**Background**

We build finishing machines for foundries, in our own steelwork and machining shop. Our customers grind and polish brass and iron castings by hand, which is dusty, tiring and uneven work. They need a twin-robot cell with grinding belts and one large cloth buff. Our service team must be able to repair the arms from stocked parts, so the arms are to be of our own build. We expect to sell 20 cells a year.

**Goals**

- Castings weigh up to 10 kg and are up to 100 mm long. One end has a bore of 33 to 38 mm, 70 mm deep, the other a 14 mm hole. A second family, run on one arm only, has bores up to 42 mm.
- Each arm carries 60 kg at its flange, for later work, and reaches at least 1.8 m from its first axis to the wrist.
- Four belts, two for each arm, run at 22 m/s or more. They press with up to 400 N, and keep that force steady though castings vary by 3 mm.
- The buff runs at 30 m/s or more. Nobody may reach it while it turns.
- A casting can change arms inside the cell.
- Loaded castings move from the operator's side to the arms within 6 s. One person lifts the empty carrier, at most 15 kg.

**Constraints**

- The machines fit on 6.5 x 5 m and are delivered no higher than 2.2 m. No single lift exceeds 1 t. Fence and electrical cabinets stand outside this area.
- Supply: 400 V three-phase, air at 6 bar.
- Tool flange: ISO 9409-1-100-6-M8.
- Two shifts, 4,000 hours a year, in metal dust. Swarf is caught at each grinding place.
- Works cost: €180,000 a cell, without fence and cabinets.
- There is no money for plastic moulds, and we have one gantry mill for large faces.

**Design reasoning**

**Who carries what**

Either the arm carries the belt or it carries the casting. A 4 kW belt motor alone weighs 33 kg, over half the payload, and an arm with one grinder on it has only one grit. So the arms hold the castings, and the belts and buff stand on the floor.

The grinding load is 400 N into the work. At a friction of 0.4 the belt also drags with 160 N. These two forces, with 60 kg at full stretch, size the arms and the belt heads.

**Fitting it on 6.5 x 5 m**

The arms stand 1,770 mm apart. Beside each, two belt heads stand back to back on one V-shaped foot, so both contact wheels lie within one arm's swing. The cost aim allows one buff. Its front is 2.53 m from the left arm's first axis, while a casting in that arm reaches only 2.38 m. The left arm therefore sets its work on a post between the arms. A 12 mm pin enters the casting's small hole, and the right arm picks the casting up.

For loading, a shuttle that moves a 1,080 mm deep top in and out needs 2.16 m of depth. A turntable of that size sweeps 1.45 m. With the buff's door swinging open, the shuttle would bring the cell to about 5.6 m, so turntables win.

**Six axes from two motors**

The arm has links of 900 and 960 mm, with offsets of 175 mm at shoulder and elbow, and reaches 2,051 mm to the wrist. Three motors of 21 N m and three of 3.2 N m drive its six axes through cycloidal reducers. Two sizes keep both cost and spares down. We buy stators, rotors, brakes and resolvers, and make the housings and shafts. Output is motor torque x ratio x 0.8, or the reducer's rating if that is lower.

- Axis 1 gives 1,960 N m. A 400 N side push at full stretch, 2.53 m out, needs 1,010.
- Axis 2 gives 21 x 185 x 0.8 = 3,108 N m. The payload takes 60 x 9.81 x 2.01 = 1,180; with the arm's own weight the estimate is 2,900.
- Axis 3 gives 1,568 N m. The payload takes 60 x 9.81 x 1.11 = 650, which leaves about 900 for the weight of elbow, forearm and wrist.
- Axes 4 and 5 give 256 and 245 N m. On the right arm a casting's far end is 475 mm from axis 5. Contact takes 190 N m; drag and weight take 130 at right angles to it, so 230 in all. As the friction is assumed, axis 5 has to be tested under this load.
- Axis 6 gives 122 N m, enough for 400 N at 305 mm off its centre.

Axis 2 has about 200 N m to spare, which is 11 kg at the wrist. That settles the materials: iron for base, frame and lower arm, aluminium for the housings from the elbow outward.

Axis 1 turns ±180 degrees, so a fixed stop would cost it travel. Instead, a lug on the frame tips a steel lever against one of two cheeks on the base, at 182 degrees either way. Peak torque puts 4,900 / 0.24 = 20 kN on the lever. Above the cheek that is 20,400 x 79 / (20 x 56² / 6), about 150 MPa in S355. That is the motor's push alone. Swung at 175 degrees a second, 60 kg at 2.19 m carries 1,340 J, and stopping it within the 20 mm buffer takes at least 67 kN, or some 500 MPa. A stop from full speed is therefore missed: before release the buffers need more travel, and the lever, its pin and the cheeks more section.

**Holding a casting by its bore**

Both arms spread two toothed fingers in the bore. A 2,300 N piston works a 2.5:1 wedge at 70% efficiency, which gives 2,000 N a jaw. The right gripper moves each jaw 8 mm and takes bores of 31 to 44 mm, which its fingers enter by 62 mm.

The left arm has a shorter air chuck, for bores of 32 to 39 mm. It holds the casting 146 mm nearer the wrist, which takes 58 N m off axis 5 at full contact force. The price is a short grip: 2,000 N over 20 mm of finger resists 40 N m of tilting. Contact at the far end of a 100 mm casting, 87 mm from the grip, takes 35. Drag and weight take 18 at right angles to it, so 39 in all.

**A belt that gives way**

A fixed contact wheel is too stiff. The 220 x 220 x 8 column bends only 0.06 mm under 400 N at wheel height, so 3 mm of extra casting would go into the rubber and the arm as force. The wheel therefore rides on two ball rails with 25 mm of float each way, pressed by an air cylinder. This costs far less than a servo force axis. A 40 mm bore at 6 bar gives 754 N; the belt pushes back with 200 to 260, depending on the head.

The 166 mm drive pulley at 2,900 rpm gives 25.2 m/s. At that speed 160 N of drag takes 160 x 25.2 = 4.03 kW, slightly more than the motor's 4 kW, so the full contact force is for short strokes. A twin-rod cylinder tensions the belt to 250 N, and a knob tilts the idler to steer it.

The 64 mm roller turns at 7,500 rpm. With up to 630 N of belt pull on two 6202 bearings, their life is (7,800 / 315)³ million turns, or about 34,000 hours.

Each arm has one head with a backing platen for flat faces and one with a free span for curves. Rail seats and stop holes for both hands are in every head plate, so one plate serves all four heads.

**A buff behind a lock**

The buff is 900 mm across. A 1,450 rpm, 7.5 kW motor drives it 2:1 through a flat belt, so its rim runs at 34 m/s. Its front stays open for the castings, so there the fence must keep people away. The hood's side is a hinged door with a spring-closed lock. The safety relay releases it only after the spindle sensor has been silent for 10 s and the contactor open for 120 s. The nut has a left-hand thread, so that the buff's drag tightens it.

**Loading by hand**

The carrier is a 426 x 410 x 28 aluminium pallet of 13 kg; in steel it would be 38 kg. Pins locate it on the table. Each carrier has two nests, the right one's for the second family. A brake gearmotor turns the table at 50 degrees a second and slows before shock absorbers that set both ends.

**Made twenty times a year**

Forty of each arm casting a year pay for sand patterns but not for dies. The castings have draft and 3 mm of stock on machined faces. The elbow and wrist covers are sintered in PA12, which needs no mould. Pedestals, table stands and the buff cabinet are laser-cut plate and sawn tube, welded. The gantry mill faces the arm plates and cuts the rail seats. Wheel treads are vulcanised on their hubs, then cut true to the bearing seat.

**Leads, dust and floor**

The harness rises through the first reducer's 70 mm hollow, and climbs the lower arm in clamps. The wrist's leads pass on through the forearm's 48 mm bore, and at axis 5 the last ones roll in a U. Gaskets, lip seals and flange sealant close the gear rooms, and a throttled air bleed keeps dust out of elbow and forearm. Lidded steel trunking sets the two tables apart and carries their cables.

Four M16 anchors hold each arm. Axis 2's peak of 7,400 N m puts 7,400 / (2 x 0.46) = 8 kN on each of two. Whether the hall's floor bears that has to be asked of the buyer.

**Building and servicing**

Motors are built on the bench, and each arm upward from its base. Welded stations are painted before their heads go on. Then all are placed, levelled, anchored and cabled, the tables first, with the trunking between them. A belt slips off sideways with its tensioner drawn in.

**Check against the brief**

- Casting sizes: met for the bores. A sure hold on a 100 mm casting is missed at the left chuck, which has only about 1 N m in hand. Its fingers must grip over 40 mm, which resists 2,000 x 0.04 = 80 N m, and each jaw's guide must bear 2,000 N at the fingertip. Such fingers are 20 mm longer, and strike the table top when axis 2 leans 24 degrees further than drawn, so the arm's way over the table has to be worked out with them.
- Payload of 60 kg: to be tested, as axis 2 is near its rating. At axis 5 the load's centre may lie about 250 mm past the flange.
- Reach: met, 2.05 m. Supplies: met, 400 V three-phase and 6 bar. Flange: met at its bolt circle, threads, pilot, pin hole and rim. The rim has the standard's 125 mm, as a tool can't centre on a smaller one; at 120 degrees of tilt it clears the wrist's fork by about 2.5 mm as drawn. That wall is left as cast, so the first castings must be measured there.
- Belt speed: met at light contact, 25.2 m/s; at the full contact force, which slightly overloads the motor, to be tested, with a 150 mm pulley that brings it to 3.6 kW at 22.8 m/s. Force: met at the contact wheels, over 490 N before friction; its steadiness is to be tested. On the platens a steady force is missed, as they are bolted fast: they need an air-pressed slide too.
- Buff speed: met with a new buff, 34 m/s; it falls to 30 at 790 mm. No access while it turns: the door is locked, but the open front relies on the fence, so this is to be tested with the fence in place. As the buff runs on after a stop, the fence's gates need the same lock, on the same relay, with a handle inside that frees anyone shut in and stops the cell. The fence's loading openings must let nobody through; that is missed until their size and their distance from the buff are worked out.
- Change of arms: met, at the post, 1.24 m or less from each arm's first axis.
- Table turn: 3.6 s at full speed; with slowing, to be tested. Carrier: met, 13 kg.
- Floor: met, 5.84 x 4.22 m with tables turning, 4.75 m deep with the buff's door swinging. Height: met, 2.0 m.
- Lift: the heaviest, a grinder pair, is estimated at 850 kg; to be weighed.
- Two shifts in dust: to be tested. The joints between the motors' housings, shields and covers have no gaskets, so flange sealant closes them. Each housing's earth is then measured, as the earth screw sits in the shield, behind a sealed joint.
- Swarf: met for what falls. At each belt a tray and a hopper lead it into a 6-litre box, which slides out from under the outlet, 110 mm above the floor. A 5 mm grating over the hopper stops dropped castings, which could jam in the 90 mm outlet. The buff has a bin with a floor. Fine dust at the belts is missed, as it is left to the hall's extraction. Each belt head needs its own suction with a spark trap, its air flow still to be worked out.
- Repair from stocked parts: not shown until the stock list is drawn up.
- Cost: not costed; the parts and hours must first be priced against the €180,000. Two motor sizes, air-pressed wheels, one buff and common head plates serve it.

Weak spots: axes 2 to 6 stop by the controller alone. The arms can reach each other and past the machines' area, so controller limits and fence must allow for that; the limits must be safety-rated and cut the drives. That is missed: one board reads all the resolvers, and a second, independent reading has to be worked out. Guarding of the belts is missed too: the heads' front doors are not fitted, and must be, before a belt runs. Their cut-outs have to be worked out, to clear the wheel's float, the castings and the arms' paths. A chuck of the left arm's size must still be found. The 24 kg buff needs two people.

The model that follows has no longer chuck fingers, platen slides, full-speed stop on axis 1, belt doors, suction, safe limits or fence, and its left chuck stands in for the one to be found. Next:

1. Find the left chuck, and draw its longer fingers, the platens' slides, a stronger stop for axis 1, the belt doors and the suction.
2. Build the safe limits and the gates' locks into the controls, and settle loading openings in the fence that let nobody through.

The model isn't released before both are done.

design.py (build123d, millimetres) builds the pieces and their assembly, and ends with product, the parts list, where each made piece names the folder of its shop programs. Part 1 of 7:

FILE: design.py
"""Twin-robot grinding and polishing cell: two six-axis arms, four belt heads, two turntables, a regrip post and a buffing machine."""
import functools
import math
from bisect import bisect
from collections import defaultdict, namedtuple
from itertools import accumulate
from types import SimpleNamespace as Sizes

from build123d import *


# ---------------------------------------------------------------- sizes: fits and threads
TIGHT = 0.02  # a light press fit; pins and axles that nothing else holds are ground, and have 1.5 to 2.5 times as much
K5 = 0.01  # a ball bearing's seat, on the shaft
WARM_FIT = {47: 0.035, 62: 0.045, 125: 0.06}  # outer rings of clearance C3 in aluminium, by their size: tight to 80 C in the wheels and 60 C in the nose
PLAY = 0.05  # a pilot or running fit, off the shaft
LEAD_IN = 0.5
STOCK = 3  # on machined faces of castings
DRAFT, LEAST_DRAFT = 1.5, 1.2
FIXTURE = 6.6  # holes that hold an iron casting on the machine
PITCH = {3: 0.5, 4: 0.7, 5: 0.8, 6: 1, 8: 1.25, 10: 1.5, 12: 1.75, 16: 2, 20: 2.5, 24: 3}
CLEAR = {3: 3.4, 4: 4.5, 5: 5.5, 6: 6.6, 8: 9, 10: 11, 12: 13.5, 16: 17.5}
CAP_HEAD = {3: (5.5, 2.5), 4: (7, 3), 5: (8.5, 4), 6: (10, 5), 8: (13, 6), 10: (16, 8), 12: (18, 10), 16: (24, 14)}  # ISO 4762: head, key
BEARINGS = {"6007": (35, 62, 14), "6016": (80, 125, 22), "6201": (12, 32, 10), "6202": (15, 35, 11), "6203": (17, 40, 12),
            "6204": (20, 47, 14), "6205": (25, 52, 15), "6206": (30, 62, 16), "6910": (50, 72, 12)}
# DIN 6885 keys by shaft: width, height, depth in the shaft
KEYS = {16: (5, 5, 3), 24: (8, 7, 4), 28: (8, 7, 4), 38: (10, 8, 5), 40: (12, 8, 5)}
CIRCLIPS = {35: (37, 1.6, 1.5, 3.4), 47: (49.5, 1.85, 1.75, 4.4), 62: (65, 2.15, 2, 5.5)}  # DIN 472, by bore: the groove and its width, the ring's thickness and breadth
O_RING = Sizes(cord=2, groove=(3, 1.5))  # squeezed by a quarter
ANCHOR = 18  # holes for M16 floor anchors
EARTH = 5  # the earth studs' thread
MARK = 4  # a pair of drilled marks meets at the zero of each axis; the resolvers' turn counters are set there
GASKET = (2, 1.6)  # flat rubber gaskets, free and squeezed; they are drawn free
DIAMOND_PIN = Sizes(d=8, shank=10, long=20, land=2, waist=3)  # the second of two locators; its head takes up 0.1 either way of their distance
PLUG = Sizes(thread=12, pitch=1.5, long=12, bush=18)  # DIN 908


def circle(radius, count=0, first=0.0, centre=(0, 0), angles=None):
    """Points on a bolt circle."""
    angles = angles or [first + 360 * k / count for k in range(count)]
    return [(centre[0] + radius * math.cos(math.radians(a)), centre[1] + radius * math.sin(math.radians(a))) for a in angles]


def moved(points, by):
    return [(u + by[0], v + by[1]) for u, v in points]


def grid(us, vs):
    return [(u, v) for u in us for v in vs]


def corners(u, v, centre=(0, 0)):
    """The corners of a rectangle, from its half sizes."""
    return [(centre[0] + a * u, centre[1] + b * v) for a, b in ((-1, -1), (1, -1), (1, 1), (-1, 1))]


def span(u0, u1, v0, v1):
    return [(u0, v0), (u1, v0), (u1, v1), (u0, v1)]


def both_sides(half):
    """An outline that is symmetric about its first axis, from its upper half."""
    return half + [(p[0], -p[1], *p[2:]) for p in reversed(half) if p[1]]


# ---------------------------------------------------------------- sizes: the arm
FOOT_TO_SHOULDER, SHOULDER_OUT, LOWER_ARM, ELBOW_UP, FOREARM, WRIST_TO_FLANGE = 495, 175, 900, 175, 960, 135
RANGES = [(-180, 180), (-90, 150), (-180, 75), (-400, 400), (-120, 120), (-400, 400)]
SPEEDS = [175, 175, 175, 250, 250, 360]
PAYLOAD = 60
# The arm's plate is faced under the foot; its anchors and levelling studs stand on the raw ends, outside the foot
ARM_PLATE = Sizes(thick=45, raw=50, outline=span(-470, 352, -270, 270), seat=(-410, 290), window=span(-330, 170, -150, 150), anchors=grid((-440, 322), (-230, 230)),
                  jacks=grid((-440, 322), (-175, 175)), holding=grid((-440, 322), (-110, 110)))
ARMS = {"left": Sizes(x=-895, y=60, pose=(-24, 2, 12.5, 180, -75.5, 0)), "right": Sizes(x=875, y=60, pose=(3.5, -1, 16.5, 0, 74.5, 0))}
SHOULDER = (SHOULDER_OUT, FOOT_TO_SHOULDER)

# Servo motors, from the mounting face (z = 0) to the rear. Flange sealant closes the joints of housing, shield and cover; each housing's earth is then measured
LARGE = Sizes(name="Large", side=160, corner=40, flange=14, holes=67, screw=10, pilot=110, pilot_high=4, play=0.15, seal=(25, 47, 7), front="6205", front_at=9,
              stator=140, shrink=0.1, gap=102, stack=(26, 130), coils=9, stator_pin=75, housing=128, rear="6204", rear_at=123, resolver=(52.4, 26), shield=167,
              brake=(100, 35), brake_screws=(42, 5, 45), length=212, wall=5, edge=4, tie=(70, 36), tie_screw=(6, 90), sunk=7, shaft=24, shaft_out=44, key=(-42, -14),
              draw_screw=(8, 25, 10), core=32, tail=(17, 15), lead=(58, 12), wires=(3, 2), flutes=16, torque=(21, 50), o_ring=116, brake_fit=1.5 * TIGHT,
              earth=(59, 4), room=135, windows=(6, 20), socket=Sizes(thread=20, long=28, wide=56, high=28, mouths=(-13, 15), barrels=(23, 17), reach=28))
SMALL = Sizes(name="Small", side=84, corner=25, flange=8, holes=34, screw=5, pilot=50, pilot_high=3, play=PLAY, seal=(17, 35, 6), front="6203", front_at=5,
              stator=70, shrink=0.08, gap=47, stack=(20, 68), coils=4, stator_pin=0, housing=74, rear="6201", rear_at=71, resolver=(36.8, 16), shield=101,
              brake=(56, 20), brake_screws=(23.5, 3, 25), length=130, wall=4, edge=0.8, tie=(37.5, 15), tie_screw=(4, 65), sunk=0, shaft=16, shaft_out=35, key=(-34, -20),
              draw_screw=(5, 16, 4), core=22, tail=(10, 9), lead=(31, 5), wires=(1.5, 1.2), flutes=0, torque=(3.2, 9.6), o_ring=56, brake_fit=TIGHT,
              earth=(31.5, 3), room=70, windows=None, socket=Sizes(thread=12, long=14, wide=34, high=15, mouths=(-8, 8.5), barrels=(14, 14), reach=13))
STATOR_SCREW = (6, 12)
COIL_GROOVE = (16, 2)  # in the shield, for the large stator's coil ends: its width, and the room behind them
WAVE_SPRING = 2  # as fitted, behind the rear bearing, whose outer ring slides
EARTH_ANGLE = -30  # where a motor's earth screw stands in its shield, beside the brake
MOTORS = {"Large": LARGE, "Small": SMALL}

# Cycloidal reducers, from the output face (z = 0) back to the motor's face. The second runs in oil, the others and the wrist's spur stage in grease.
# Their screws are of class 12.9, and their faces are bedded in flange sealant
REDUCERS = {
    1: Sizes(ratio=141, rated=1960, outside=345, body=290, length=125, flange=(30, 55), case_holes=circle(160, 8, 22.5), case_screw=(12, 45), output=270, pilot=100,
             holes=circle(115, 8), screw=12, hollow=70, motor=LARGE, motor_at=(-105, 40, 145), grams=(13000, 41500, 1100), steady="6007"),
    2: Sizes(ratio=185, rated=3136, outside=325, body=270, length=117, flange=(22, 47), case_holes=circle(150, 8, 22.5), case_screw=(12, 45), output=245, pilot=100,
             holes=circle(92, 8, 22.5), screw=16, hollow=0, motor=LARGE, motor_at=(0, 0, -150), grams=(19000, 24500, 500), seal=(230, 260, 15)),
    3: Sizes(ratio=145, rated=1568, outside=256, body=216, length=105, flange=(15, 35), case_holes=circle(118, 8, 22.5), case_screw=(10, 40), output=180, pilot=80,
             holes=circle(70, 8, 22.5), screw=12, hollow=0, motor=LARGE, motor_at=(0, 0, -105), grams=(11000, 11000, 400)),
    4: Sizes(ratio=100, rated=265, outside=181, body=150, length=72, flange=(36, 51), case_holes=circle(83, 8, 22.5), case_screw=(6, 30), output=130, pilot=79,
             holes=circle(32, 8), screw=8, hollow=43, motor=SMALL, motor_at=(0, 76, -97), grams=(2550, 5600, 130), centre_gear=122, sleeve=(48, 20),
             seal=(48, 62, 8)),
    5: Sizes(ratio=51, rated=245, outside=140, body=113, length=46, flange=(27, 37), case_holes=circle(63, 6, 30), case_screw=(6, 20), output=96, pilot=40,
             holes=circle(38, angles=range(-100, 101, 50)), screw=8, hollow=0, motor=None, motor_at=(0, 0, -63), grams=(1400, 2200, 150)),
    6: Sizes(ratio=59, rated=122, outside=102, body=76, length=44, flange=(10, 20), case_holes=circle(45, 6), case_screw=(5, 20), output=64, pilot=24,
             holes=circle(25, 8), screw=6, hollow=0, motor=SMALL, motor_at=(0, 0, -56), grams=(900, 900, 100))}
THROUGH_BOLTED = {1: 13, 4: 9, 5: 9.5}  # outputs that are screwed on from behind, and how deep the heads sink
PILOT_HIGH = 3
EFFICIENCY = 0.8

# Base: the foot of the 60 kg arm, 512 x 676 with six M16
BASE = Sizes(foot=both_sides([(276, 0), (276, 256), (-260, 256), (-330, 165), (-400, 165)])[1:], flange=22, top=170, drum=205, room=382, ring=138, box=(-400, 150), wall=10,
             bolts=grid((235, 175, -215), (-222, 222)), window=span(-128, 128, 34, 152), plate_screws=grid((-140, 140), (48, 138)),
             ring_holes=circle(160, 4), flange_holes=grid((-130, 245), (-140, 140))[2:] + grid((-130,), (-225, 225)))
PLATE = Sizes(thick=5, outline=span(-150, 150, 20, 166), power=(-42, 58), signal=(98, 58), socket_hole=32, air=(52, 58), earth=(-120, 58),
              boards={"Brake board": (-63, 118), "Measuring board": (63, 118)})
POWER_SOCKET = Sizes(flange=(70, 22.5), opening=(56, 18), screws=corners(65, 16), rear=18, ways=(-27, -44, -10, 10, 24, 38))  # rectangular, size 24 B
BOARD = Sizes(outline=corners(60, 30), thick=1.6, holes=corners(55.5, 25.5), spacer=10, buttons=[(-40 + 16 * k, 17) for k in range(6)], button_high=5, boot=6,
              supply={"Brake board": (-32, -20), "Measuring board": (44, 12)}, brakes=(16, -20), resolvers=[(-40 + 16 * k, -21) for k in range(6)])
# The first axis' stop: a lug on the frame, with a buffer on each flank, tips a lever over against one of two cheeks on the base, and so stops at 182 degrees either way.
# The drive's peak puts 21 kN on it: 150 MPa in the lever, 140 in its pin, 100 in the cheek
STOP_LEVER = Sizes(face=226, pivot=70, swing=24, half=28, straight=125, waist=(22, 163), head=(36, 194), thick=20, pin=(25, 34), journal=30, cheeks=(52, 96), reach=255)
FRAME_LUG = Sizes(reach=266, z=(222, 272), half=18, root=(138, 50), neck=210, buffer=(50, 20), buffer_at=240, stud=(10, 16))

# Turning frame
FRAME = Sizes(under=225, disc=166, disc_top=250, drum=(-66, 78), drum_radius=186, reducer_face=-72, tower=(-42, 122), stem=(-12, 84), tower_top=370,
              web=[(48, 240), (150, 240), (290, 372), (175, 495), (22, 410)], web_sides=(-45, 45), pocket=[(70, 268), (140, 268), (172, 298), (66, 330)],
              lug=[(100, 640), (165, 660), (145, 704), (112, 704)], eye=(127, 689), bosses=circle(156, 8, 22.5, SHOULDER), crowded=(2, 4), plugs=circle(108, 2, 90, SHOULDER),
              boss_core=(144, 40, 16, 46),
              harness_seal=(243, 261), disc_holes=circle(155, angles=(48, 72, 96, 120, 240, 264, 288, 312)), web_holes=[(82, 281), (80, 312), (132, 281), (152, 293)])

# Lower arm: along it, across from and to, half depth
ARM_ROWS = [(s, y0, y1, -h, h, 5, 0) for s, y0, y1, h in (
    (-150, -188, -76, 150), (10, -190, -76, 150), (130, -196, -75, 140), (250, -202, -72, 130), (400, -214, -100, 122), (550, -230, -141, 113),
    (700, -246, -154, 107), (800, -254, -156, 112), (890, -258, -156, 124), (1024, -258, -156, 124))]
ARM_ENDS = dict(start=(150, "y"), end=(124, "y"), at=Plane((0, 0, 0), x_dir=(0, 0, 1), z_dir=(-1, 0, 0)))
ARM_WALL, ARM_PAD = 7.5, 26
HUBS = {"Shoulder": Sizes(z=0, face=FRAME.reducer_face, outer=-196, pad=240, opening=216, ring=256, reducer=2),
        "Elbow": Sizes(z=LOWER_ARM, face=-150, outer=-264, pad=186, opening=166, ring=206, reducer=3)}
ARM_HOLES = Sizes(x=(-50, 50), rows=[(160, -202, -72), (300, -210, -76), (620, -242, -144), (780, -256, -152)])  # place along the arm, outer and inner side
ARM_WINDOWS = [(500, 95, 46), (700, 70, 46)]  # place along the arm, length, width
DAMPER = Sizes(y=-150, z=375, face=130, side=46, thick=16)
STOP_LUG = Sizes(y=-100, z=228, face=150)
CLAMPS = [(-210, 200), (-236, 480), (-262, 745)]  # harness clamps on the outer face: y, z

# Elbow housing: up from the third axis, rear and front, right and left
ELBOW_ROWS = [(z, x0, x1, y0, y1, 6, 0) for z, x0, x1, y0, y1 in ((-140, -140, 140, -132, 100), (8, -146, 158, -136, 112), (70, -155, 192, -140, 132), (178, -160, 202, -142, 145))]
ELBOW_ENDS = dict(start=(140, "z"), at=Plane((0, 0, 0), x_dir=(0, 0, 1), z_dir=(0, 1, 0)))
ELBOW = Sizes(wall=9, drum=143, drum_face=-143, drum_back=-85, front=210, deck=122, floor=160, back=145, bulkhead=125, gear_room=185, side=122, cover=54, well=11,
              window=span(-86, 86, -86, 116), pad=span(-106, 106, -106, 138), cover_screws=grid((-96, 96), (-60, 95)),
              hood_screws=[(-100, -118), (-100, 121), (105, -121), (105, 124)], nose_screws=circle(112, 6, 0, (0, ELBOW_UP)), entry=(-32, -36), entry_x=132, entry_slope=15, entry_way=(-0.85, 0.2, 0.45),
              fins=(-22, -36, -50, -64), plugs=grid((-68, 68), [ELBOW_UP + 45]))
HOOD_RINGS = [(ELBOW_UP, -162, 208, -144, 147, 50), (250, -171, 208, -141, 154, 42), (338, -140, 196, -104, 102, 22)]
HOOD = Sizes(scallops=grid([194], (-50, 0, 50)), scallop=26, floor=312, trough=(-150, -30), half=24, deep=8, well=26, flange=(18, 10), seal=(4, 2.8))  # the foam seal, free and squeezed
COVER_WALL = 4
VALVE = Sizes(size=(46, 110, 56), centre=(-45, 12), screws=[(-40, 0), (40, 0)], bracket=5, bleed=(25, 10), throttle=24)

# The harness: a power and brake lead and a screened resolver lead for each motor, an air line and the valves' cable; diameter, and seat in the loom
LOOM = {"power 1": (12, (0, -14)), "power 2": (12, (0, 14)), "power 3": (12, (-21, 5)), "power 4": (7, (15, 4)), "power 5": (7, (22, 7)), "power 6": (7, (28.5, 2.5)),
        "resolver 1": (5, (0, -4)), "resolver 2": (5, (0, 4)), "resolver 3": (5, (-12.5, -1.5)), "resolver 4": (5, (14, -3)), "resolver 5": (5, (20, -6)), "resolver 6": (5, (26, -5)),
        "air": (10, (-21, -6.5)), "valves": (5, (-29.5, -1.5))}
ENTRY = {"power 3": (8, 0), "power 4": (-3, 9), "power 5": (-7, 0), "power 6": (-3, -9), "resolver 3": (7, -12), "resolver 4": (-11, 8), "resolver 5": (-14.5, -2),
         "resolver 6": (-11, -10), "bleed": (6, 12)}  # seats in the elbow's entry
AIR_HOSE = 8

# Fourth axis: the tube is screwed to a hollow reducer, and runs in a ball bearing at the nose's tip
NOSE = Sizes(flange=14, root=200, tip=152, end=400, reducer_face=242, room=103, front_at=366, seal=(90, 130, 10))
TUBE = Sizes(start=NOSE.reducer_face - PILOT_HIGH, bore=48, neck=100, collar=134, flange=136, end=FOREARM - 270, flange_thick=14, pilot=70, screws=circle(59, 6, 30))

# Fifth axis: a spur stage ahead of its reducer
MODULE, BACKLASH = 2, 0.12
TEETH = {"pinion": 20, "idler": 55, "wrist": 40}

# Wrist housing: along the forearm from the fifth axis, half height, right and left, fullness
WRIST_ROWS = [(x, -h, h, y0, y1, n, 0) for x, h, y0, y1, n in (
    (-275, 70, -70, 70, 2.2), (-250, 78, -80, 84, 3.2), (-222, 82, -87, 96, 5), (-110, 86, -88, 98, 6), (-5, 98, -88, 98, 6), (98, 98, -88, 98, 6))]
WRIST_ENDS = dict(end=(98, "z"), at=Plane((0, 0, 0), x_dir=(1, 0, 0), z_dir=(0, 1, 0)))
IDLER_X = -MODULE * (TEETH["idler"] + TEETH["wrist"]) / 2
MOTOR_5_X = IDLER_X - MODULE * (TEETH["idler"] + TEETH["pinion"]) / 2
WRIST = Sizes(gap=60, left=85, right=-90, plate=10, gears=(106, 120), cover=128, fork=both_sides([(130, 130), (-140, 130), (-135, 108), (-112, 58), (-98, 46)]),
              room=span(-224, -122, -62, 64), window=[(-218, -47), (-122, -47), (-122, 47), (-146, 47), (-146, 58), (-194, 58), (-194, 47), (-218, 47)],
              plate_outline=span(-224, -76, -60, 63), plate_screws=grid((-205, -135), (-54, 54)), dowels=grid([-88], (-48, 48)), plugs=grid([-188], (-32, 32)),
              cover_screws=[*circle(80, angles=(-100, -35, 35, 100)), (-165, 70), (-165, -68)], spare=grid([-145], (-14, 14)))
TILT = Sizes(half=58, drum=92, rear=-20, motor_face=60, nose=114, reducer_face=116, cover_screws=corners(30, 81), well=8, trunnion_screws=circle(17, 4, 45), lead=(4, 41), lead_hole=26,
             opening=corners(45, 71), lead_seal=Sizes(y=-51, thick=6, seats={"power 6": (5, -2), "resolver 6": (-4, 2)}, way=(0.45, 0.85, 0.3)))
# The sixth motor's leads roll in a U between the cheek's wall and the trunnion: the radii of the two runs, where the outer begins, and where the U lies at zero
LOOP = Sizes(room=160, deep=12, outer=76, inner=33, start=215, bend=256, channel=[(-130, 16), (-100, 16), (-60, -10), (-50, -55), (-73, -50), (-100, -14), (-130, -12)])
TRUNNION = Sizes(end=-97, collar=57)
TORQUE_ARM = Sizes(thick=26, sunk=6, wide=72, knee=165, finger=(186, 206), hole=14)

# Tool flange to ISO 9409-1-100-6-M8; a rotary union and a gripper on the right arm, a short air chuck on the left
FLANGE = Sizes(outside=125, pilot=63, pilot_deep=6, holes=circle(50, 6, 30), dowel=(50, 0))
UNION = Sizes(adapter=24, rotor=72, length=70, ring=100, ring_span=(12, 60), ports=(26, 48), face=98, screws=circle(26, 4, 45), tool_circle=42, pilot=32)
# The gripper's one piston gives 2300 N; its wedge, 2.5 to 1 and 70% efficient, spreads both jaws alike with 2000 N each
GRIPPER = Sizes(body=98, length=92, turn=45, jaw=(40, 22, 16), stroke=8, piston=70, lift=20, piston_at=(9, 21), wedge=(22, 4, 58), pin=(8, 52), pin_d=6, screw_seat=17, screws=[(26, 0), (37, 0)])
FINGER = Sizes(long=112, foot=14, shank=17, shoulder=50, grip=11, teeth=range(60, 100, 5), flute=6.4, bite=0.9)
# The chuck turns in its own air ring. Its piston slides on the sleeves of its four screws, and has the gripper's force and wedge
CHUCK = Sizes(rotor=82, length=64, ring_span=(12, 50), ports=(22, 40), jaw=(40, 18, 8), stroke=5, piston=74, lift=12.5, piston_at=(4, 12), wedge=(22, 4, 37), pin=(8, 31), pin_d=6,
              sleeve=10, screw_seat=55, screws=[(22, 0), (35, 0)])
CHUCK_FINGER = Sizes(long=36, foot=10, wide=17.6, grip=13, lead_in=3, teeth=range(18, 30, 5), screw_seat=3.5)
GRIPS, AIR_RINGS = {"left": CHUCK, "right": GRIPPER}, {"left": CHUCK, "right": UNION}

# ---------------------------------------------------------------- sizes: belt grinders (x toward the arm, y back from the foot's front edge)
GRINDERS = {"left": Sizes(x=-2366, y=-635, turn=10, hand=1), "right": Sizes(x=2176, y=-862, turn=-23, hand=-1)}
VEE = Sizes(y=790, angle=15)  # the two heads of a pedestal stand back to back, mirrored about this line
FOOT_THICK, GUSSET = 15, 12
PEDESTAL = Sizes(half=295, column=(10, 605), side=220, wall=8, top=1900, bracket=(150, 10, 1100), entry=(-128, 548), earth=(-192, 552), notch=(150, 640),
                 jacks=grid((-265, 265), (50,)), anchors=grid((-235, 235), (72,)))
HEAD = Sizes(face=330, thick=15, outline=[(-488, 860, 10), (395, 860, 10), (395, 1915, 45), (-488, 1915, 10)], belt=245, screws=[(-70, 1668), (90, 1472), (90, 1369), (90, 1170), (-70, 1170)],
             rim=[(435, 1998), (135, 1918), (-491, 1918), (-491, 857), (385, 857)], rim_wide=175, rim_thick=3, eyes=(-378, 100), valves=(-260, 1330),
             spare=grid(range(90, 300, 40), (1235, 1320)) + grid(range(-190, -100, 40), [1195]) + grid(range(-150, 20, 40), [1075]) + grid([-30], range(1702, 1763, 30)))
RIM_SCREWS = {"+Z": (1915, (-200,)), "-X": (-488, (1050, 1720)), "-Z": (860, (-300, 250))}
SETTINGS = {1: Sizes(wheel=400, carrier=0, platen=True), -1: Sizes(wheel=325, carrier=90, platen=False)}  # by the head's hand
WHEEL = Sizes(z=1732, hub=322, tread=364, wide=55, bearings=17, float=25)  # bearings: their front face, from the belt's middle
CARRIAGE = Sizes(back=345, front=45, half=63, thick=15, seat=1, blocks=(-288, -200), stops=[(-265, -33), (-195, 33)])
RAIL = Sizes(z=80, x=(-30, 270), pitch=60, seat=1, half=10, section=both_sides([(0, 10), (6, 10), (9, 7), (10, 7), (13, 10), (17.5, 10)]),  # ball rail guide, size 20
             block=(77.5, 63, 30), holes=(40, 53))
STOP_PIN = Sizes(head=20, shank=16)
PULLEY = Sizes(at=(-345, 1045), hub=146, tread=166, wide=60, neck=70, shield=244)
BELT_MOTOR = Sizes(flange=250, spigot=180, holes=circle(107.5, 4, 45), shaft=28, shaft_long=60, body=205, length=330)  # IEC 112 B5, 4 kW
IDLER = Sizes(at=(-324, 1772), angle=121.5, hub=104, tread=122, wide=60, stroke=(-52, 48))
IDLER_AXLE = Sizes(head=25, tip=18, screw=(8, 20), washer=(28, 4))
TENSIONER = Sizes(fork=(-105, 18), cheek=(32, 44), wide=64, cylinder=(-318, -172), bracket=(-372, -165), upright=43, block=(-490, -380), lever=(-575, -545), lever_half=22, shaft=25,
                  cylinder_screws=grid((-308, -182), (-24, 24)), yoke_screws=[(0, -12), (0, 12)], foot_screws=[(-82, -34), (-82, 34)], knob=-42, ports=(-275, -215), fitting=(12, 14))
# Opposite the knob, it keeps the knob's tip on the plate with 80 N, five times what friction asks; two screw heads seat it
TRACKING_SPRING = Sizes(wire=2.5, outside=22, coils=10, preload=15)
CARRIER = Sizes(x=(-74, 461), z=(905, 1112), thick=12, screws=grid((45, 190, 335), (932, 1085)), slot=90, arm_screws=grid((385, 435), (985, 1045)),
                spare=grid([350], range(965, 1060, 47)))
ROLLER = Sizes(at=(522, 1003), outside=64, wide=60, arm=15)
# For work on the platen the force cylinder draws the contact wheel to its rear stop: the belt then runs upright, and lies on the pad
PLATEN = Sizes(z=1276, screws=grid((335, 376), (1236, 1316)), slot=12, reach=541, pad=12, liner=3, wide=64, high=130)
BELT = Sizes(wide=50, thick=1.5)
TRAY = Sizes(z=435, thick=2, lip=24, outline=[(-110, 45), (700, 45), (735, 470), (560, 610), (120, 690), (120, 495), (-110, 495)])
TRAY_FRAME = Sizes(beam=(40, 60, 3), x=(-100, 700), ribs=(-80, 286, 692), rib=(380, 54, 12), thick=6)  # under the tray: a beam on the column, and ribs from it past the hopper
HOPPER = Sizes(at=(395, 255), high=325, half=(45, 45), chute=240, side=120, end=50, thick=2)
GRATING = Sizes(x=(-100, 290), half=184, thick=5, slot=(140, 24), slots=grid(range(-67, 258, 36), (-76, 76)), screws=grid((-55, 95, 245), (-175, 175)))  # on the tray, about the hopper's place
SWARF_BOX = Sizes(at=(438, 255), half=(132.5, 162.5), high=100, rim=10, wall=1)  # beside the foot plate, under the hopper's outlet

# ---------------------------------------------------------------- sizes: turntables, post and floor ties
TABLES = {"left": (-1028, -1525), "right": (1028, -1525)}
TABLE = Sizes(top=650, thick=20, half=(510, 540), corner=24, foot=(170, 245), column=(130, 200, 6), plate=(555, 570), anchors=corners(145, 205),
              head=(-230, 155, 155), earth=(105, -20), stops=122, dog=(24, 22), dowels=[(-80, 0), (80, 0)],
              pins=grid((-436, -72, 72, 436), (-323, 323)), hub_screws=circle(100, 6), box=(86, 120, 245), screw=(0, 428),
              holes=grid((-448, -255, -62, 62, 255, 448), (-505, -118, 118, 505)) + grid((-335, -165, 165, 335), (-312, 312)))
SLEW = Sizes(bore=80, outside=165, wide=22, seat=2, split=123, inner=circle(48.5, 6, 30), outer=circle(74, 6))  # crossed roller ring 80 x 165 x 22
TABLE_GEARS = Sizes(module=3, wheel=95, pinion=20, z=598, wide=24, boss=224)
ABSORBER = Sizes(thread=14, long=70, stroke=12, rod=5, z=583, block=(-60, -16), half=27, high=26, screws=(-30, 17.5), lock=-52)
GEARMOTOR = Sizes(x=-TABLE_GEARS.module * (TABLE_GEARS.wheel + TABLE_GEARS.pinion) / 2, body=104, length=335, pilot=60, screws=corners(36, 36), shaft=24, ratio=35)
PALLET = Sizes(at=(-254, 300), half=(213, 205), thick=28, holes=grid(range(-170, 171, 85), range(-154, 155, 77)), handle=(196, 85, 50), nests=[(-160, 182), (-72, 182)],
               groove=(12, 16, 2))  # round its edge: from, to, deep
POST = Sizes(at=(-5, -800), foot=(126, 118), side=100, wall=5, top=675, cap=56, cap_thick=12, rod=32, tip=1062, screws=corners(27, 27))
# The ties are trunking: a channel, and a lid that is screwed to its sides. Cables are laid in through notches with edge strips
TRUNK = Sizes(wall=3, lid=2, skirt=20, screws=8, notch=60, sill=20, strip=44, stub=(90, 50, 3))
FRONT_TIE = Sizes(y=-1437, half=856, section=(126, 66), screws=(-740, -250, 250, 740), lug=(50, 8), spare=grid((-830, -790), [35]))
LONG_TIE = Sizes(x=-350, end=10, sunk=40, section=(76, 40), screws=(-580, 0, 580))  # its end lies in a socket on the rear tie
REAR_TIE = Sizes(y=473, half=590, section=(156, 66), screws=(-540, -180, 180, 540), lid=(305, 380, 735), lid_screws=(380, 520), stub=(380, -117))

# ---------------------------------------------------------------- sizes: buffing machine (x along its front, y back)
BUFFER = Sizes(x=1645, y=1245, turn=-52, wide=520, hood=240, deep=700, floor=(60, 70), roof=(1410, 1420), sheet=3, front=4, feet=grid((-40, 470), (60, 640)),
               doors={"Upper": (1195, 1375), "Lower": (240, 1165)}, door_y=(70, 640), panel=(245, 925), back_screws=(-120, 130, 400), gun=(-120, 70), entry=(380, 600), earth=(442, 590))
BUFF = Sizes(y=200, z=850, outside=900, x=(-195, -45), bore=40, flange=250, hubs=(14, 60), hub=72, key=56, spindle=40, blocks=(60, 360), shelf=(785, 800, 420),
             seams=range(170, 411, 60))
# The arbor's thread is left-handed, so that the buff's drag tightens its nut; the nut takes stacks from 110 to 165, and two holes in the tip take a pin spanner
ARBOR = Sizes(tip=-234, thread_end=-167, pitch=1.5, relief=(37.6, 5), nut=(58, 9), pins=[(-12, 0), (12, 0)])
STANDSTILL = Sizes(x=210, gap=2, slot=30)  # a sensor under the spindle sees a slot pass once a turn
BUFF_DRIVE = Sizes(y=400, z=202, x=(440, 490), small=110, large=220, motor=(30, 410), shaft=38, feet=grid((143, 321), (292, 508)), slide=(-70, 20))
# One jack screw pushes the motor's pulley end along the slots, the other holds its fan end square. A tapped bar under the floor takes each pair of foot screws
MOTOR_JACKS = Sizes(blocks=[(186, 1), (564, -1)], half=(36, 12), high=20, screws=[(-25, 0), (25, 0)], long=130, foot=128, bar=(15, 130, 12))
BUFF_DOOR = Sizes(y=658, front=9, lip=22, hinges=(250, 740, 1230), leaf=(9, 32, 30), hinge_screws=(20, 18), lock=(-207, 210), lock_size=(20, 60, 36), catch=10,
                  tongue=(32, 2, 11), bolt=Sizes(d=8, long=32, tip=-8, stroke=12))
COOLING = Sizes(fan=(150, 330), frame=128, opening=112, screws=corners(118, 118), deep=95, slot=(150, 8), slots=grid((150, 330), range(1080, 1320, 20)))
COMPOUND = Sizes(valve=(400, 900), pot=(-100, 860), d=220, high=330, ports=(-12, 12), z=1368)  # the gun's valve and its pressure pot, behind the cabinet
FOOT_LUG = Sizes(reach=92, half=24, turns=(0, 90, 180, 90))
VISOR = Sizes(wide=222, length=265, slope=24, top=1385, pivot=(-25, 1060))
BIN = Sizes(at=(-122, -77), z=54, high=378, half=(75, 75), chute=170, side=40, end=0, thick=2)
FUNNELS = {"Hopper": HOPPER, "Bin": BIN}
PANEL = Sizes(half=(92, 95), screws=corners(82, 85), stop=(-42, 36), button=(38, 30), display=(-30, -42), knob=(34, -48))
TIE_SCREW = 140


def on_tensioner(along, side):
    """A point of the tensioner's line, on the head plate."""
    p = Vector(along, side).rotate(Axis.Z, IDLER.angle)
    return IDLER.at[0] + p.X, IDLER.at[1] + p.Y


# ---------------------------------------------------------------- sizes that follow from those above
RAIL_HOLES = range(RAIL.x[0] + RAIL.pitch // 2, RAIL.x[1], RAIL.pitch)
LUG_THREAD = (-FRAME_LUG.buffer_at, sum(FRAME_LUG.z) / 2)
RAIL_SCREWS = grid(RAIL_HOLES, (WHEEL.z - RAIL.z, WHEEL.z + RAIL.z))
CARRIAGE_SCREWS = [(x + u * RAIL.holes[0] / 2, v * (RAIL.z - RAIL.holes[1] / 2)) for x in CARRIAGE.blocks for u, v in corners(1, 1)]
STOP_HOLES = {hand: moved(CARRIAGE.stops, (setting.wheel, WHEEL.z)) for hand, setting in SETTINGS.items()}
WHEEL_TRAVEL = (SETTINGS[-1].wheel - WHEEL.float, SETTINGS[1].wheel + WHEEL.float)
HOSE_HOLE = on_tensioner(-365, 78)
BLOCK_SCREWS = [on_tensioner(sum(TENSIONER.block) / 2 + along, side) for side, along in TENSIONER.foot_screws]
SPRING_SEAT = on_tensioner(sum(TENSIONER.lever) / 2, -TENSIONER.knob)
SPRING_FITTED = HEAD.face - HEAD.belt - TENSIONER.lever_half
FORCE_CYLINDER = Sizes(x=(121, 286), side=54, rod=12, pin=12, screws=grid((131, 276), (WHEEL.z - 19, WHEEL.z + 19)))  # behind the plate
PULLEY_SEAT = (HEAD.belt - HEAD.face - HEAD.thick, HEAD.belt - HEAD.face - HEAD.thick + BELT_MOTOR.shaft_long + 1)  # from the belt's middle
CARRIAGE_FACE = HEAD.face + RAIL.seat - RAIL.block[2] + CARRIAGE.seat - CARRIAGE.thick
BOX_SCREWS = [(0, 190), (0, 375)]
SENSORS = [(0, -TABLE.stops), (0, TABLE.stops)]  # under the dog, at the two ends of its way
STOP_BLOCK_SCREWS = grid(ABSORBER.screws[:1], (-ABSORBER.screws[1], ABSORBER.screws[1]))
GUARD_SCREWS = grid((-130, 130), [sum(TABLE.plate) / 2])  # from the head plate's middle
SLEW_FLOOR = TABLE.plate[1] - SLEW.seat
HINGE_AXIS = (-BUFFER.hood - BUFF_DOOR.leaf[0], BUFF_DOOR.y)
LOCK_Z = BUFFER.roof[0] - BUFF_DOOR.lock_size[2] / 2
LOCK_SCREWS = moved([(0, -45), (0, 45)], BUFF_DOOR.lock)
CATCH_SCREWS = [(BUFF_DOOR.lock[1] + y, LOCK_Z) for y in (-25, 25)]
PALLET_SEATS = [(x - PALLET.at[0], y - PALLET.at[1]) for x, y in TABLE.pins if x < 0 < y]
HANDLE_SCREWS = [(s * PALLET.handle[0], PALLET.handle[1] + v) for s in (-1, 1) for v in (-PALLET.handle[2], PALLET.handle[2])]
POST_ANCHORS = corners(POST.foot[0] - 25, POST.foot[1] - 25)
LONG_TIE_START, REAR_TIE_FACE = FRONT_TIE.y + FRONT_TIE.section[0] / 2, REAR_TIE.y - REAR_TIE.section[0] / 2
LONG_TIE_HALF = (LONG_TIE.end - 2 - LONG_TIE_START) / 2  # of its lid
NOTCHES = {"Front": [(LONG_TIE.x, 1)], "Long": [], "Rear": [(LONG_TIE.x, -1), (REAR_TIE.stub[0], -1), (LONG_TIE.x, 1)]}  # place along the tie, and side
TIES = {"Front": (FRONT_TIE, FRONT_TIE.half), "Long": (LONG_TIE, LONG_TIE_HALF), "Rear": (REAR_TIE, REAR_TIE.half)}
BUFFER_EYES = [(400, 90), (20, 620)]
MOTOR_ROWS = sorted({x for x, _ in BUFF_DRIVE.feet}, reverse=True)
JACK_PLACES = [((x, y), side) for x, (y, side) in zip(MOTOR_ROWS, MOTOR_JACKS.blocks)]
GUN_HOSES = [(BUFFER.gun[0] + x, COMPOUND.z) for x in COMPOUND.ports]
BLOCK_BOLTS = grid(BUFF.blocks, (BUFF.y - 68, BUFF.y + 68))
VISOR_PLACE = Plane((-VISOR.wide / 2 - 6, 0, VISOR.top), x_dir=(-1, 0, 0), z_dir=Vector(0, 0, -1).rotate(Axis.X, VISOR.slope)).location
AIR_UNITS = [(-500, 190), (515, 110)]
GUSSETS = {"Front": (190, 330, (20, 12)), "Side": (172, 400, (25, 12)), "Table": (103, 140, (55, 95)), "Small": (95, 130, (15, 12))}  # reach, height, flats at top and toe


# ---------------------------------------------------------------- features
AXES = {"X": Vector(1, 0, 0), "Y": Vector(0, 1, 0), "Z": Vector(0, 0, 1)}
Cut = namedtuple("Cut", "kind at way d depth more")
noted = []


def piece(make):
    """Builds a piece once, and keeps with it the holes, seats and pockets that are machined in it."""
    @functools.cache
    @functools.wraps(make)
    def made(*sizes):
        noted.append([])
        part = make(*sizes)
        part.cuts = noted.pop()
        return part
    return made


def direction(way):
    return AXES[way[-1]] * (-1 if way[0] == "-" else 1) if isinstance(way, str) else Vector(way).normalized()


def across(axis, level):
    """The sketch plane square to an axis; its coordinates are (y, z), (x, z) or (x, y)."""
    return {"X": Plane.YZ.offset(level), "Y": Plane.XZ.offset(-level), "Z": Plane.XY.offset(level)}[axis[-1]]


def spot(way, level, point=(0, 0), x=None):
    """A place on the face at that level, with its z along the way that the face looks."""
    plane = across(way, level)
    return Plane(plane.from_local_coords(point[:2]), x_dir=direction(x) if x else plane.x_dir, z_dir=direction(way)).location


def spots(way, level, points=((0, 0),)):
    return [spot(way, level, p) for p in points]


def outline(points, radius=0, plane=Plane.XY):
    """A sketch of a polygon; a third number in a point is that corner's own radius."""
    with BuildSketch(plane) as sketch:
        with BuildLine():
            Polyline([p[:2] for p in points], close=True)
        make_face()
        for p in points:
            if r := p[2] if len(p) > 2 else radius:
                fillet(sketch.vertices().sort_by_distance((*p[:2], 0))[0], r)
    return sketch.sketch


def prism(axis, points, a, b, radius=0, mode=Mode.ADD):
    extrude(outline(points, radius, across(axis, a)), b - a, dir=AXES[axis], mode=mode)


def block(x0, x1, y0, y1, z0, z1, mode=Mode.ADD):
    with Locations((x0, y0, z0)):
        Box(x1 - x0, y1 - y0, z1 - z0, align=Align.MIN, mode=mode)


def rod(axis, d, a, b, points=((0, 0),), mode=Mode.ADD):
    with Locations(*spots(axis, (a + b) / 2, points)):
        Cylinder(d / 2, abs(b - a), mode=mode)


def bore(axis, d, a, b, points=((0, 0),)):
    rod(axis, d, a, b, points, Mode.SUBTRACT)


def broken(profile, edge):
    """The profile with a chamfer at each square outside corner."""
    ring = list(zip(profile[-1:] + profile, profile, profile[1:] + profile[:1]))
    sense, out = sum(p[0] * q[1] - q[0] * p[1] for _, p, q in ring), []
    for o, p, q in ring:
        a, b = Vector(*o) - Vector(*p), Vector(*q) - Vector(*p)
        c = min(edge, 0.4 * a.length, 0.4 * b.length)
        square = abs(a.normalized().dot(b.normalized())) < 0.01
        out += [(p[0] + c * v.X / v.length, p[1] + c * v.Y / v.length) for v in (a, b)] if c and p[0] and square and b.cross(a).Z * sense > 0 else [p]
    return out


def turned(profile, edge=LEAD_IN, axis="Z", centre=(0, 0), radius=0, mode=Mode.ADD):
    """Revolves a profile of (radius, place along the axis)."""
    place = Plane(spot(axis, 0, centre))
    profile = broken(profile, edge)
    revolve(outline(profile, radius, Plane(place.origin, x_dir=place.x_dir, z_dir=-place.y_dir)), Axis(place.origin, place.z_dir), mode=mode)
    if noted and mode == Mode.ADD:
        noted[-1].append(Cut("turn", tuple(place.origin), tuple(place.z_dir), 0, 0, profile))


def stepped(start, outside, inside=None):
    """A turned profile from steps of (diameter, up to), outside and inside."""
    def run(steps):
        return [p for (d, to), since in zip(steps, [start] + [s[1] for s in steps]) for p in ((d / 2, since), (d / 2, to))]
    return run(outside) + run(inside or [(0, outside[-1][1])])[::-1]


def shrunk(points, inset):
    """A polygon with all its sides moved inward."""
    ring = list(zip(points[-1:] + points, points, points[1:] + points[:1]))
    sense, out = math.copysign(1, sum(p[0] * q[1] - q[0] * p[1] for _, p, q in ring)), []
    for o, p, q in ring:
        m, n = (Vector(a[1] - b[1], b[0] - a[0]).normalized() * sense for a, b in ((o, p), (p, q)))
        out.append(tuple(Vector(*p) + (m + n) * (inset / (1 + m.dot(n))))[:2])
    return out


def drafted(points, low, high, radius=8, parting=0, axis="Y", taper=DRAFT, mode=Mode.ADD):
    """A cast body that tapers both ways from the parting."""
    for end in (low, high):
        if end != parting:
            inset = abs(end - parting) * math.tan(math.radians(taper))
            loft([outline(points, radius, across(axis, parting)), outline(shrunk(points, inset), radius, across(axis, end))], ruled=True, mode=mode)


def blend(radius):
    """Rounds the corner between the last body and what it stands on."""
    fillet(edges(Select.NEW), radius)


def gabled(way, level, pull, half, centre=(0, 0)):
    """Drafts a cast face that lies along the pull: it stands at its level at both ends, and further out at the parting."""
    place = spot(way, level, centre, "+" + pull)
    ridge = half * math.tan(math.radians(LEAST_DRAFT))
    section = outline([(-half, 0), (0, ridge), (half, 0), (half, ridge + 5), (-half, ridge + 5)], plane=Plane(place * Plane.XZ.location))
    extrude(section, half, both=True, mode=Mode.SUBTRACT)


def cast_disc(axis, d, a, b, pull, centre):
    """A round pad whose axis lies in the parting."""
    with BuildPart() as disc:
        rod(axis, d, a - 4, b + 4, [centre])
        for way, level in (("-", a), ("+", b)):
            gabled(way + axis, level, pull, d / 2 + 1, centre)
    add(disc.part)


def cut(kind, places, d, depth, profile, more=None):
    """Sinks a round feature at each place; its profile is (radius, depth)."""
    with BuildPart() as tool:
        revolve(outline([(0, 0), *((r, -z) for r, z in profile), *([(0, -profile[-1][1])] if profile[-1][0] else [])], plane=Plane.XZ), Axis.Z)
    with Locations(*places):
        add(tool.part, mode=Mode.SUBTRACT)
    noted[-1] += [Cut(kind, tuple(p.position), tuple(Plane(p).z_dir), d, depth, more) for p in places]


def drilled(places, d, depth):
    cut("drill", places, d, depth, [(d / 2, 0), (d / 2, depth)])


def reamed(places, d, depth):
    cut("ream", places, d, depth, [(d / 2, 0), (d / 2, depth)])


def tapped(places, d, depth, through=False, pitch=None):
    """A thread at its major diameter; a blind one has its core hole and the drill's point under it."""
    pitch = pitch or PITCH[d]
    core, deeper = (d - pitch) / 2, depth + 2 * pitch
    end = [] if through else [(core, depth), (core, deeper), (0, deeper + core * math.tan(math.radians(20)))]
    cut("tap", places, d, depth, [(d / 2, 0), (d / 2, depth), *end], (pitch, through))


def blind(places, d, depth):
    """A hole that ends in the drill's point."""
    cut("blind", places, d, depth, [(d / 2, 0), (d / 2, depth), (0, depth + d / 2 * math.tan(math.radians(31)))])


def marked(way, level, point, depth=2):
    """One of an axis' two zero marks."""
    blind([spot(way, level, point)], MARK, depth)


def seat(places, d, depth):
    """A bore that fits, with its lead-in."""
    cut("seat", places, d, depth, [(d / 2 + LEAD_IN, 0), (d / 2, LEAD_IN), (d / 2, depth)])


def recess(places, d, depth):
    """A round pocket, counterbore or machined face."""
    cut("recess", places, d, depth, [(d / 2, 0), (d / 2, depth)])


def grooved(place, inside, outside, depth, kind="groove"):
    """A ring-shaped cut: a groove in a face, or an undercut in a bore."""
    with BuildPart() as tool:
        revolve(outline(span(inside / 2, outside / 2, -depth, 0), plane=Plane.XZ), Axis.Z)
    with Locations(place):
        add(tool.part, mode=Mode.SUBTRACT)
    noted[-1].append(Cut(kind, tuple(place.position), tuple(Plane(place).z_dir), outside, depth, inside))


def circlip_groove(d, level):
    """In a bore along z, above that level."""
    groove, wide, *_ = CIRCLIPS[d]
    grooved(spot("+Z", level + wide), d - 1, groove, wide, "undercut")


def faced(way, level, points, depth=STOCK, radius=0):
    """Takes away what stands above a face, within an outline."""
    top = level + depth * (-1 if way[0] == "-" else 1)
    prism(way[-1], points, min(level, top), max(level, top), radius, Mode.SUBTRACT)
    noted[-1].append(Cut("face", tuple(spot(way, top).position), tuple(direction(way)), radius, depth, [tuple(across(way, top).from_local_coords(p)) for p in points]))


def slots(axis, a, b, points, length, width, turn=0, mode=Mode.SUBTRACT):
    with BuildSketch(across(axis, a)) as sketch:
        with Locations(*points):
            SlotOverall(length, width, turn)
    extrude(sketch.sketch, b - a, dir=AXES[axis], mode=mode)


def keyseat(d, a, b):
    """For a parallel key on the +x side of a shaft along z."""
    width, _, deep = KEYS[d]
    slots("X", d / 2 - deep, d / 2 + 1, [(0, (a + b) / 2)], b - a, width, 90)


def keyway(d, a, b):
    width, high, deep = KEYS[d]
    block(0, d / 2 + high - deep + 0.3, -width / 2, width / 2, a, b, Mode.SUBTRACT)


def toothed(module, teeth, a, b):
    """Involute teeth at 20 degrees, one of them on +x."""
    pitch = module * teeth / 2
    base, root, tip = pitch * math.cos(math.radians(20)), pitch - 1.25 * module, pitch + module
    involute = lambda r: math.sqrt(max(r * r / base ** 2 - 1, 0)) - math.acos(min(base / r, 1))
    half = lambda r: (math.pi * module / 2 - BACKLASH) / (2 * pitch) + involute(pitch) - involute(r)
    foot = root + 0.3 * module
    flank = [(r, half(r)) for r in (foot + (tip - foot) * k / 5 for k in range(6))]
    heel = (root, half(foot) + 0.16 * module / root)
    edges = []
    for k in range(teeth):
        at = lambda r, turn: (r * math.cos(turn + 2 * math.pi * k / teeth), r * math.sin(turn + 2 * math.pi * k / teeth), a)
        edges += [Edge.make_line(at(root, -heel[1]), at(foot, -half(foot))), Edge.make_spline([at(r, -t) for r, t in flank]),
                  Edge.make_three_point_arc(at(tip, -half(tip)), at(tip, 0), at(tip, half(tip))),
                  Edge.make_spline([at(r, t) for r, t in flank[::-1]]), Edge.make_line(at(foot, half(foot)), at(*heel)),
                  Edge.make_line(at(*heel), at(root, 2 * math.pi / teeth - heel[1]))]
    extrude(Face(Wire(edges)), b - a, dir=(0, 0, 1))


def folded(axis, line, thick, a, b, radius=None):
    """A strip bent along an open line, which is its outer face; the metal lies to the left of it."""
    radius = radius or thick
    ways = [(Vector(*q) - Vector(*p)).normalized() for p, q in zip(line, line[1:])]
    lefts = [Vector(-w.Y, w.X) for w in ways]
    near, far = [], []
    for k, p in enumerate(line):
        m, n = lefts[max(k - 1, 0)], lefts[min(k, len(lefts) - 1)]
        q, turn = Vector(*p) + (m + n) * (thick / (1 + m.dot(n))), m.cross(n).Z
        bent = 0 < k < len(line) - 1
        near.append((*p, bent * (radius + thick * (turn > 0))))
        far.append((q.X, q.Y, bent * (radius + thick * (turn < 0))))
    prism(axis, near + far[::-1], a, b)


def flange(p, q, level, thick, angle, shape):
    """Bends a flange up from the edge p to q of a flat sheet that lies to its left; shape: its outline, along the edge and away from the bend."""
    start, along = Vector(*p, level), (Vector(*q) - Vector(*p)).normalized()
    length, out = (Vector(*q) - Vector(*p)).length, Vector(along.Y, -along.X)
    hinge = Axis(start + Vector(0, 0, 2 * thick), -along)
    revolve(outline(span(0, length, 0, thick), plane=Plane(start, x_dir=along, z_dir=out)), hinge, angle)
    extrude(outline(shape, plane=Plane(start, x_dir=along, z_dir=(0, 0, -1))).rotate(hinge, angle), thick, dir=Vector(0, 0, 1).rotate(Axis((0, 0, 0), -along), angle))

def box_section(axis, w, h, wall, a, b):
    prism(axis, corners(w / 2, h / 2), a, b, 2 * wall)
    prism(axis, corners(w / 2 - wall, h / 2 - wall), a, b, wall, Mode.SUBTRACT)


# ---------------------------------------------------------------- lofted bodies
def section(x, y0, y1, z0, z1, n, mid, slope, side):
    """The outline across X at x: y0 to y1 wide at height mid, z0 to z1 high. n: 2 an ellipse, 3 full, 6 nearly square; (above, below) if they differ. Both halves lean in from mid by slope, the draft."""
    y, half, edges = (y0 + y1) / 2, (y1 - y0) / 2, []
    for high, power in zip((z1 - mid, z0 - mid), n if isinstance(n, tuple) else (n, n)):
        if abs(high) < 1e-6:
            edges.append(Edge.make_line((x, y1, mid), (x, y0, mid)))
            continue
        lean = min(slope * abs(high), 0.6 * half)
        turns = [k * math.pi / 400 for k in range(401)]
        rise = [abs(math.sin(t)) ** (2 / power) if 0 < k < 400 else 0 for k, t in enumerate(turns)]
        fine = [Vector(x, y + (half - lean * r) * math.copysign(abs(math.cos(t)) ** (2 / power), math.cos(t)), mid + high * r) for t, r in zip(turns, rise)]
        run = [0, *accumulate((b - a).length for a, b in zip(fine, fine[1:]))]
        spots = [(bisect(run, s := run[-1] * k / 12) - 1, s) for k in range(1, 12)]
        points = [fine[0], *(fine[i] + (fine[i + 1] - fine[i]) * ((s - run[i]) / (run[i + 1] - run[i])) for i, s in spots), fine[-1]]
        ways = [Vector(0, -lean, way * high).normalized() * (run[-1] / 12) for way in (1, -1)]
        edges.append(Edge.make_spline(points, ways, parameters=list(range(13)), scale=False))
    return Wire([edges[side < 0], Edge.make_line((x, y0, mid), (x, y1, mid))] if side else edges)


def rounded(s, depth, how):
    """Rows that close the end s over depth: a "dome", a barrel about "y" or "z" (which narrows at its tip, for draft), or "flat" with an edge of that radius."""
    x, y0, y1, z0, z1, n, mid = s
    y, out = (y0 + y1) / 2, []
    for f in (0.12, 0.2, 0.3, 0.4, 0.5, 0.6, 0.7, 0.8, 0.87, 0.93, 0.97, 0.99, 1):
        fy, fz = {"dome": (f, f), "y": (1, f), "z": (f, 1 - (1 - f) ** 4 * 1.3), "flat": (1, 1)}[how]
        edge = abs(depth) * (1 - f) * (how == "flat")
        out.append((x + depth * (1 - math.sqrt(1 - f * f)), y + (y0 - y) * fy + edge, y + (y1 - y) * fy - edge, mid + (z0 - mid) * fz + edge, mid + (z1 - mid) * fz - edge, n, mid))
    return out


def even(rows):
    """Rows at even steps, on curves that pass through the given ones and never overshoot them: a loft through uneven sections bulges."""
    flat = [(*r[:5], *(r[5] if isinstance(r[5], tuple) else (r[5], r[5])), r[6]) for r in rows]
    steps = [math.hypot(b[0] - a[0], max(abs(v - u) for u, v in zip(a[1:5], b[1:5]))) for a, b in zip(flat, flat[1:])]
    rates = [[(v - u) / h for u, v in zip(a, b)] for a, b, h in zip(flat, flat[1:], steps)]
    slopes = [rates[0], *([2 * p * q / (p + q) if p * q > 0 else 0 for p, q in zip(a, b)] for a, b in zip(rates, rates[1:])), rates[-1]]
    out, count = [], min(max(round(sum(steps) / 15), 20), 40)
    for i in range(count):
        s, k = i * sum(steps) / (count - 1), 0
        while k < len(steps) - 1 and s > steps[k]:
            s, k = s - steps[k], k + 1
        t, h = s / steps[k], steps[k]
        r = [(1 + 2 * t) * (1 - t) ** 2 * a + t * (1 - t) ** 2 * h * p + t * t * (3 - 2 * t) * b + t * t * (t - 1) * h * q for a, b, p, q in zip(flat[k], flat[k + 1], slopes[k], slopes[k + 1])]
        out.append((*r[:5], (r[5], r[6]), r[7]))
    return out


def laid(rows, wall, start, end, past):
    rows = [(*r[:5], r[5] if len(r) > 5 else 2.5, r[6] if len(r) > 6 else (r[3] + r[4]) / 2) for r in rows]
    if wall:
        slope = lambda k, i: (rows[min(k + 1, len(rows) - 1)][i] - rows[max(k - 1, 0)][i]) / (rows[min(k + 1, len(rows) - 1)][0] - rows[max(k - 1, 0)][0])
        rows = [(r[0], *(r[i] + wall * math.hypot(1, slope(k, i)) * (1 if i % 2 else -1) for i in range(1, 5)), *r[5:]) for k, r in enumerate(rows)]
    for way, how in ((1, start), (-1, end)):
        first, rest = (rows[0], rows[1:]) if way > 0 else (rows[-1], rows[-2::-1])
        first = (first[0] + way * (wall if how else -past * bool(wall)), *first[1:])
        rows = ((rounded(first, way * max(how[0] - wall, 1), how[1]) if how else [first]) + rest)[::way]
    return even(rows)


def body(rows, wall=0.0, start=None, end=None, side=0, past=1.0, draft=1.5, at=Plane.XY):
    """A smooth solid along X through rows (x, y0, y1, z0, z1, n, mid); n and mid may be left off; mid = z0 (a flat bottom) is for solid bodies with square or dome ends only.
    start, end: (depth, "dome", "y", "z" or "flat") closes that end inside the first or last x, round or with an edge radius, and the next row lies further in than depth; None cuts it square and leaves it open.
    With wall: the room inside, which runs past an open end. side: 1 or -1 gives only what lies above or below mid; a room then reaches 1 past it, so that a half shell is the one less the other. at: where X, Y and Z lie."""
    rows = [(*r[:6], r[6] - side * bool(wall)) for r in laid(rows, wall, start, end, past)]
    near = [(rows[max(k - 1, 0)], rows[min(k + 1, len(rows) - 1)]) for k in range(len(rows))]
    steep = [min(math.hypot(1, max(abs(b[1] - a[1]), abs(b[2] - a[2])) / (b[0] - a[0])), 4) for a, b in near]
    return Solid.make_loft([at * section(*r, math.tan(math.radians(draft)) * s, side) for r, s in zip(rows, steep)])


# ---------------------------------------------------------------- standard parts
@piece
def make_screw(d, length):
    head, key = CAP_HEAD[d]
    with BuildPart() as screw:
        turned([(0, -length), (0.4 * d, -length), (d / 2, 0.1 * d - length), (d / 2, 0), (head / 2, 0), (head / 2, 0.9 * d), (head / 2 - 0.08 * d, d), (0, d)], 0)
        prism("Z", circle(key / math.sqrt(3), 6), 0.45 * d, d, mode=Mode.SUBTRACT)
    return screw.part


@piece
def make_ring(inside, outside, wide, edge=0.3):
    with BuildPart() as ring:
        turned(stepped(0, [(outside, wide)], [(inside, wide)]), edge)
    return ring.part


def raceway(inside, outside, wide, play=0.0):
    land, ridge = (inside + share * (outside - inside) + 4 * play for share in (0.32, 0.62))
    return [(land, 0.3 * wide - play), (ridge, 0.7 * wide + play), (land, wide)]


@piece
def make_inner_ring(number):
    inside, outside, wide = BEARINGS[number]
    with BuildPart() as ring:
        turned(stepped(0, raceway(inside, outside, wide), [(inside, wide)]), 0.3)
    return ring.part


@piece
def make_outer_ring(number):
    inside, outside, wide = BEARINGS[number]
    with BuildPart() as ring:
        turned(stepped(0, [(outside, wide)], raceway(inside, outside, wide, PLAY)), 0.3)
    return ring.part


@piece
def make_ring_nut(d, pitch):
    with BuildPart() as nut:
        prism("Z", circle(0.58 * d + 3, 6), 0, 5)
        tapped(spots("+Z", 5), d, 5, True, pitch)
    return nut.part


@piece
def make_nut(d, flats, high, pitch=None):
    with BuildPart() as nut:
        prism("Z", circle(flats / math.sqrt(3), 6), 0, high)
        tapped(spots("+Z", high), d, high, True, pitch)
    return nut.part


@piece
def make_anchor(grip):
    """What stands above the floor; the length that is bonded into it is left off."""
    with BuildPart() as anchor:
        turned(stepped(0, [(16, grip), (30, grip + 3), (16, grip + 24)]))
        prism("Z", circle(24 / math.sqrt(3), 6), grip + 3, grip + 18)
    return anchor.part


@piece
def make_earth_stud():
    with BuildPart() as stud:
        turned(stepped(-EARTH, [(EARTH, 0), (10, 1.5), (EARTH, 16)]), 0.4)
        prism("Z", circle(4.6, 6), 1.5, 12)
    return stud.part


@piece
def make_circlip(d):
    groove, _, thick, broad = CIRCLIPS[d]
    with BuildPart() as clip:
        turned(stepped(0, [(groove, thick)], [(groove - 2 * broad, thick)]), 0)
        block(0, groove, -0.16 * d, 0.16 * d, 0, thick, Mode.SUBTRACT)
    return clip.part


@piece
def make_o_ring(d):
    with BuildPart() as ring:
        Torus((d + O_RING.cord) / 2, O_RING.cord / 2)
    return ring.part


@piece
def make_lip_seal(shaft, outside, wide):
    with BuildPart() as seal:
        lip, back = shaft / 2, outside / 2
        turned([(lip + 1, 0), (back - 0.3, 0), (back, 0.3), (back, wide), (back - 1.5, wide), (back - 1.5, 1.5), (lip + 3, 1.5), (lip + 3, wide - 1), (lip, wide - 1), (lip, wide - 2)], 0)
    return seal.part


@piece
def make_key(d, length):
    """As it lies in its keyseat, from z = 0."""
    width, high, deep = KEYS[d]
    with BuildPart() as key:
        slots("X", d / 2 - deep, d / 2 - deep + high, [(0, length / 2)], length, width, 90, Mode.ADD)
    return key.part


@piece
def make_earth_screw(d):
    """With its captive toothed washer and the wire's ring lug; it bites into bare metal."""
    with BuildPart() as screw:
        turned(stepped(-2 * d, [(d, 0), (2 * d, 1.5), (CAP_HEAD[d][0], 1.5 + d)]), 0.3)
        prism("Z", circle(CAP_HEAD[d][1] / math.sqrt(3), 6), 1.5 + d / 2, 1.5 + d, mode=Mode.SUBTRACT)
    return screw.part
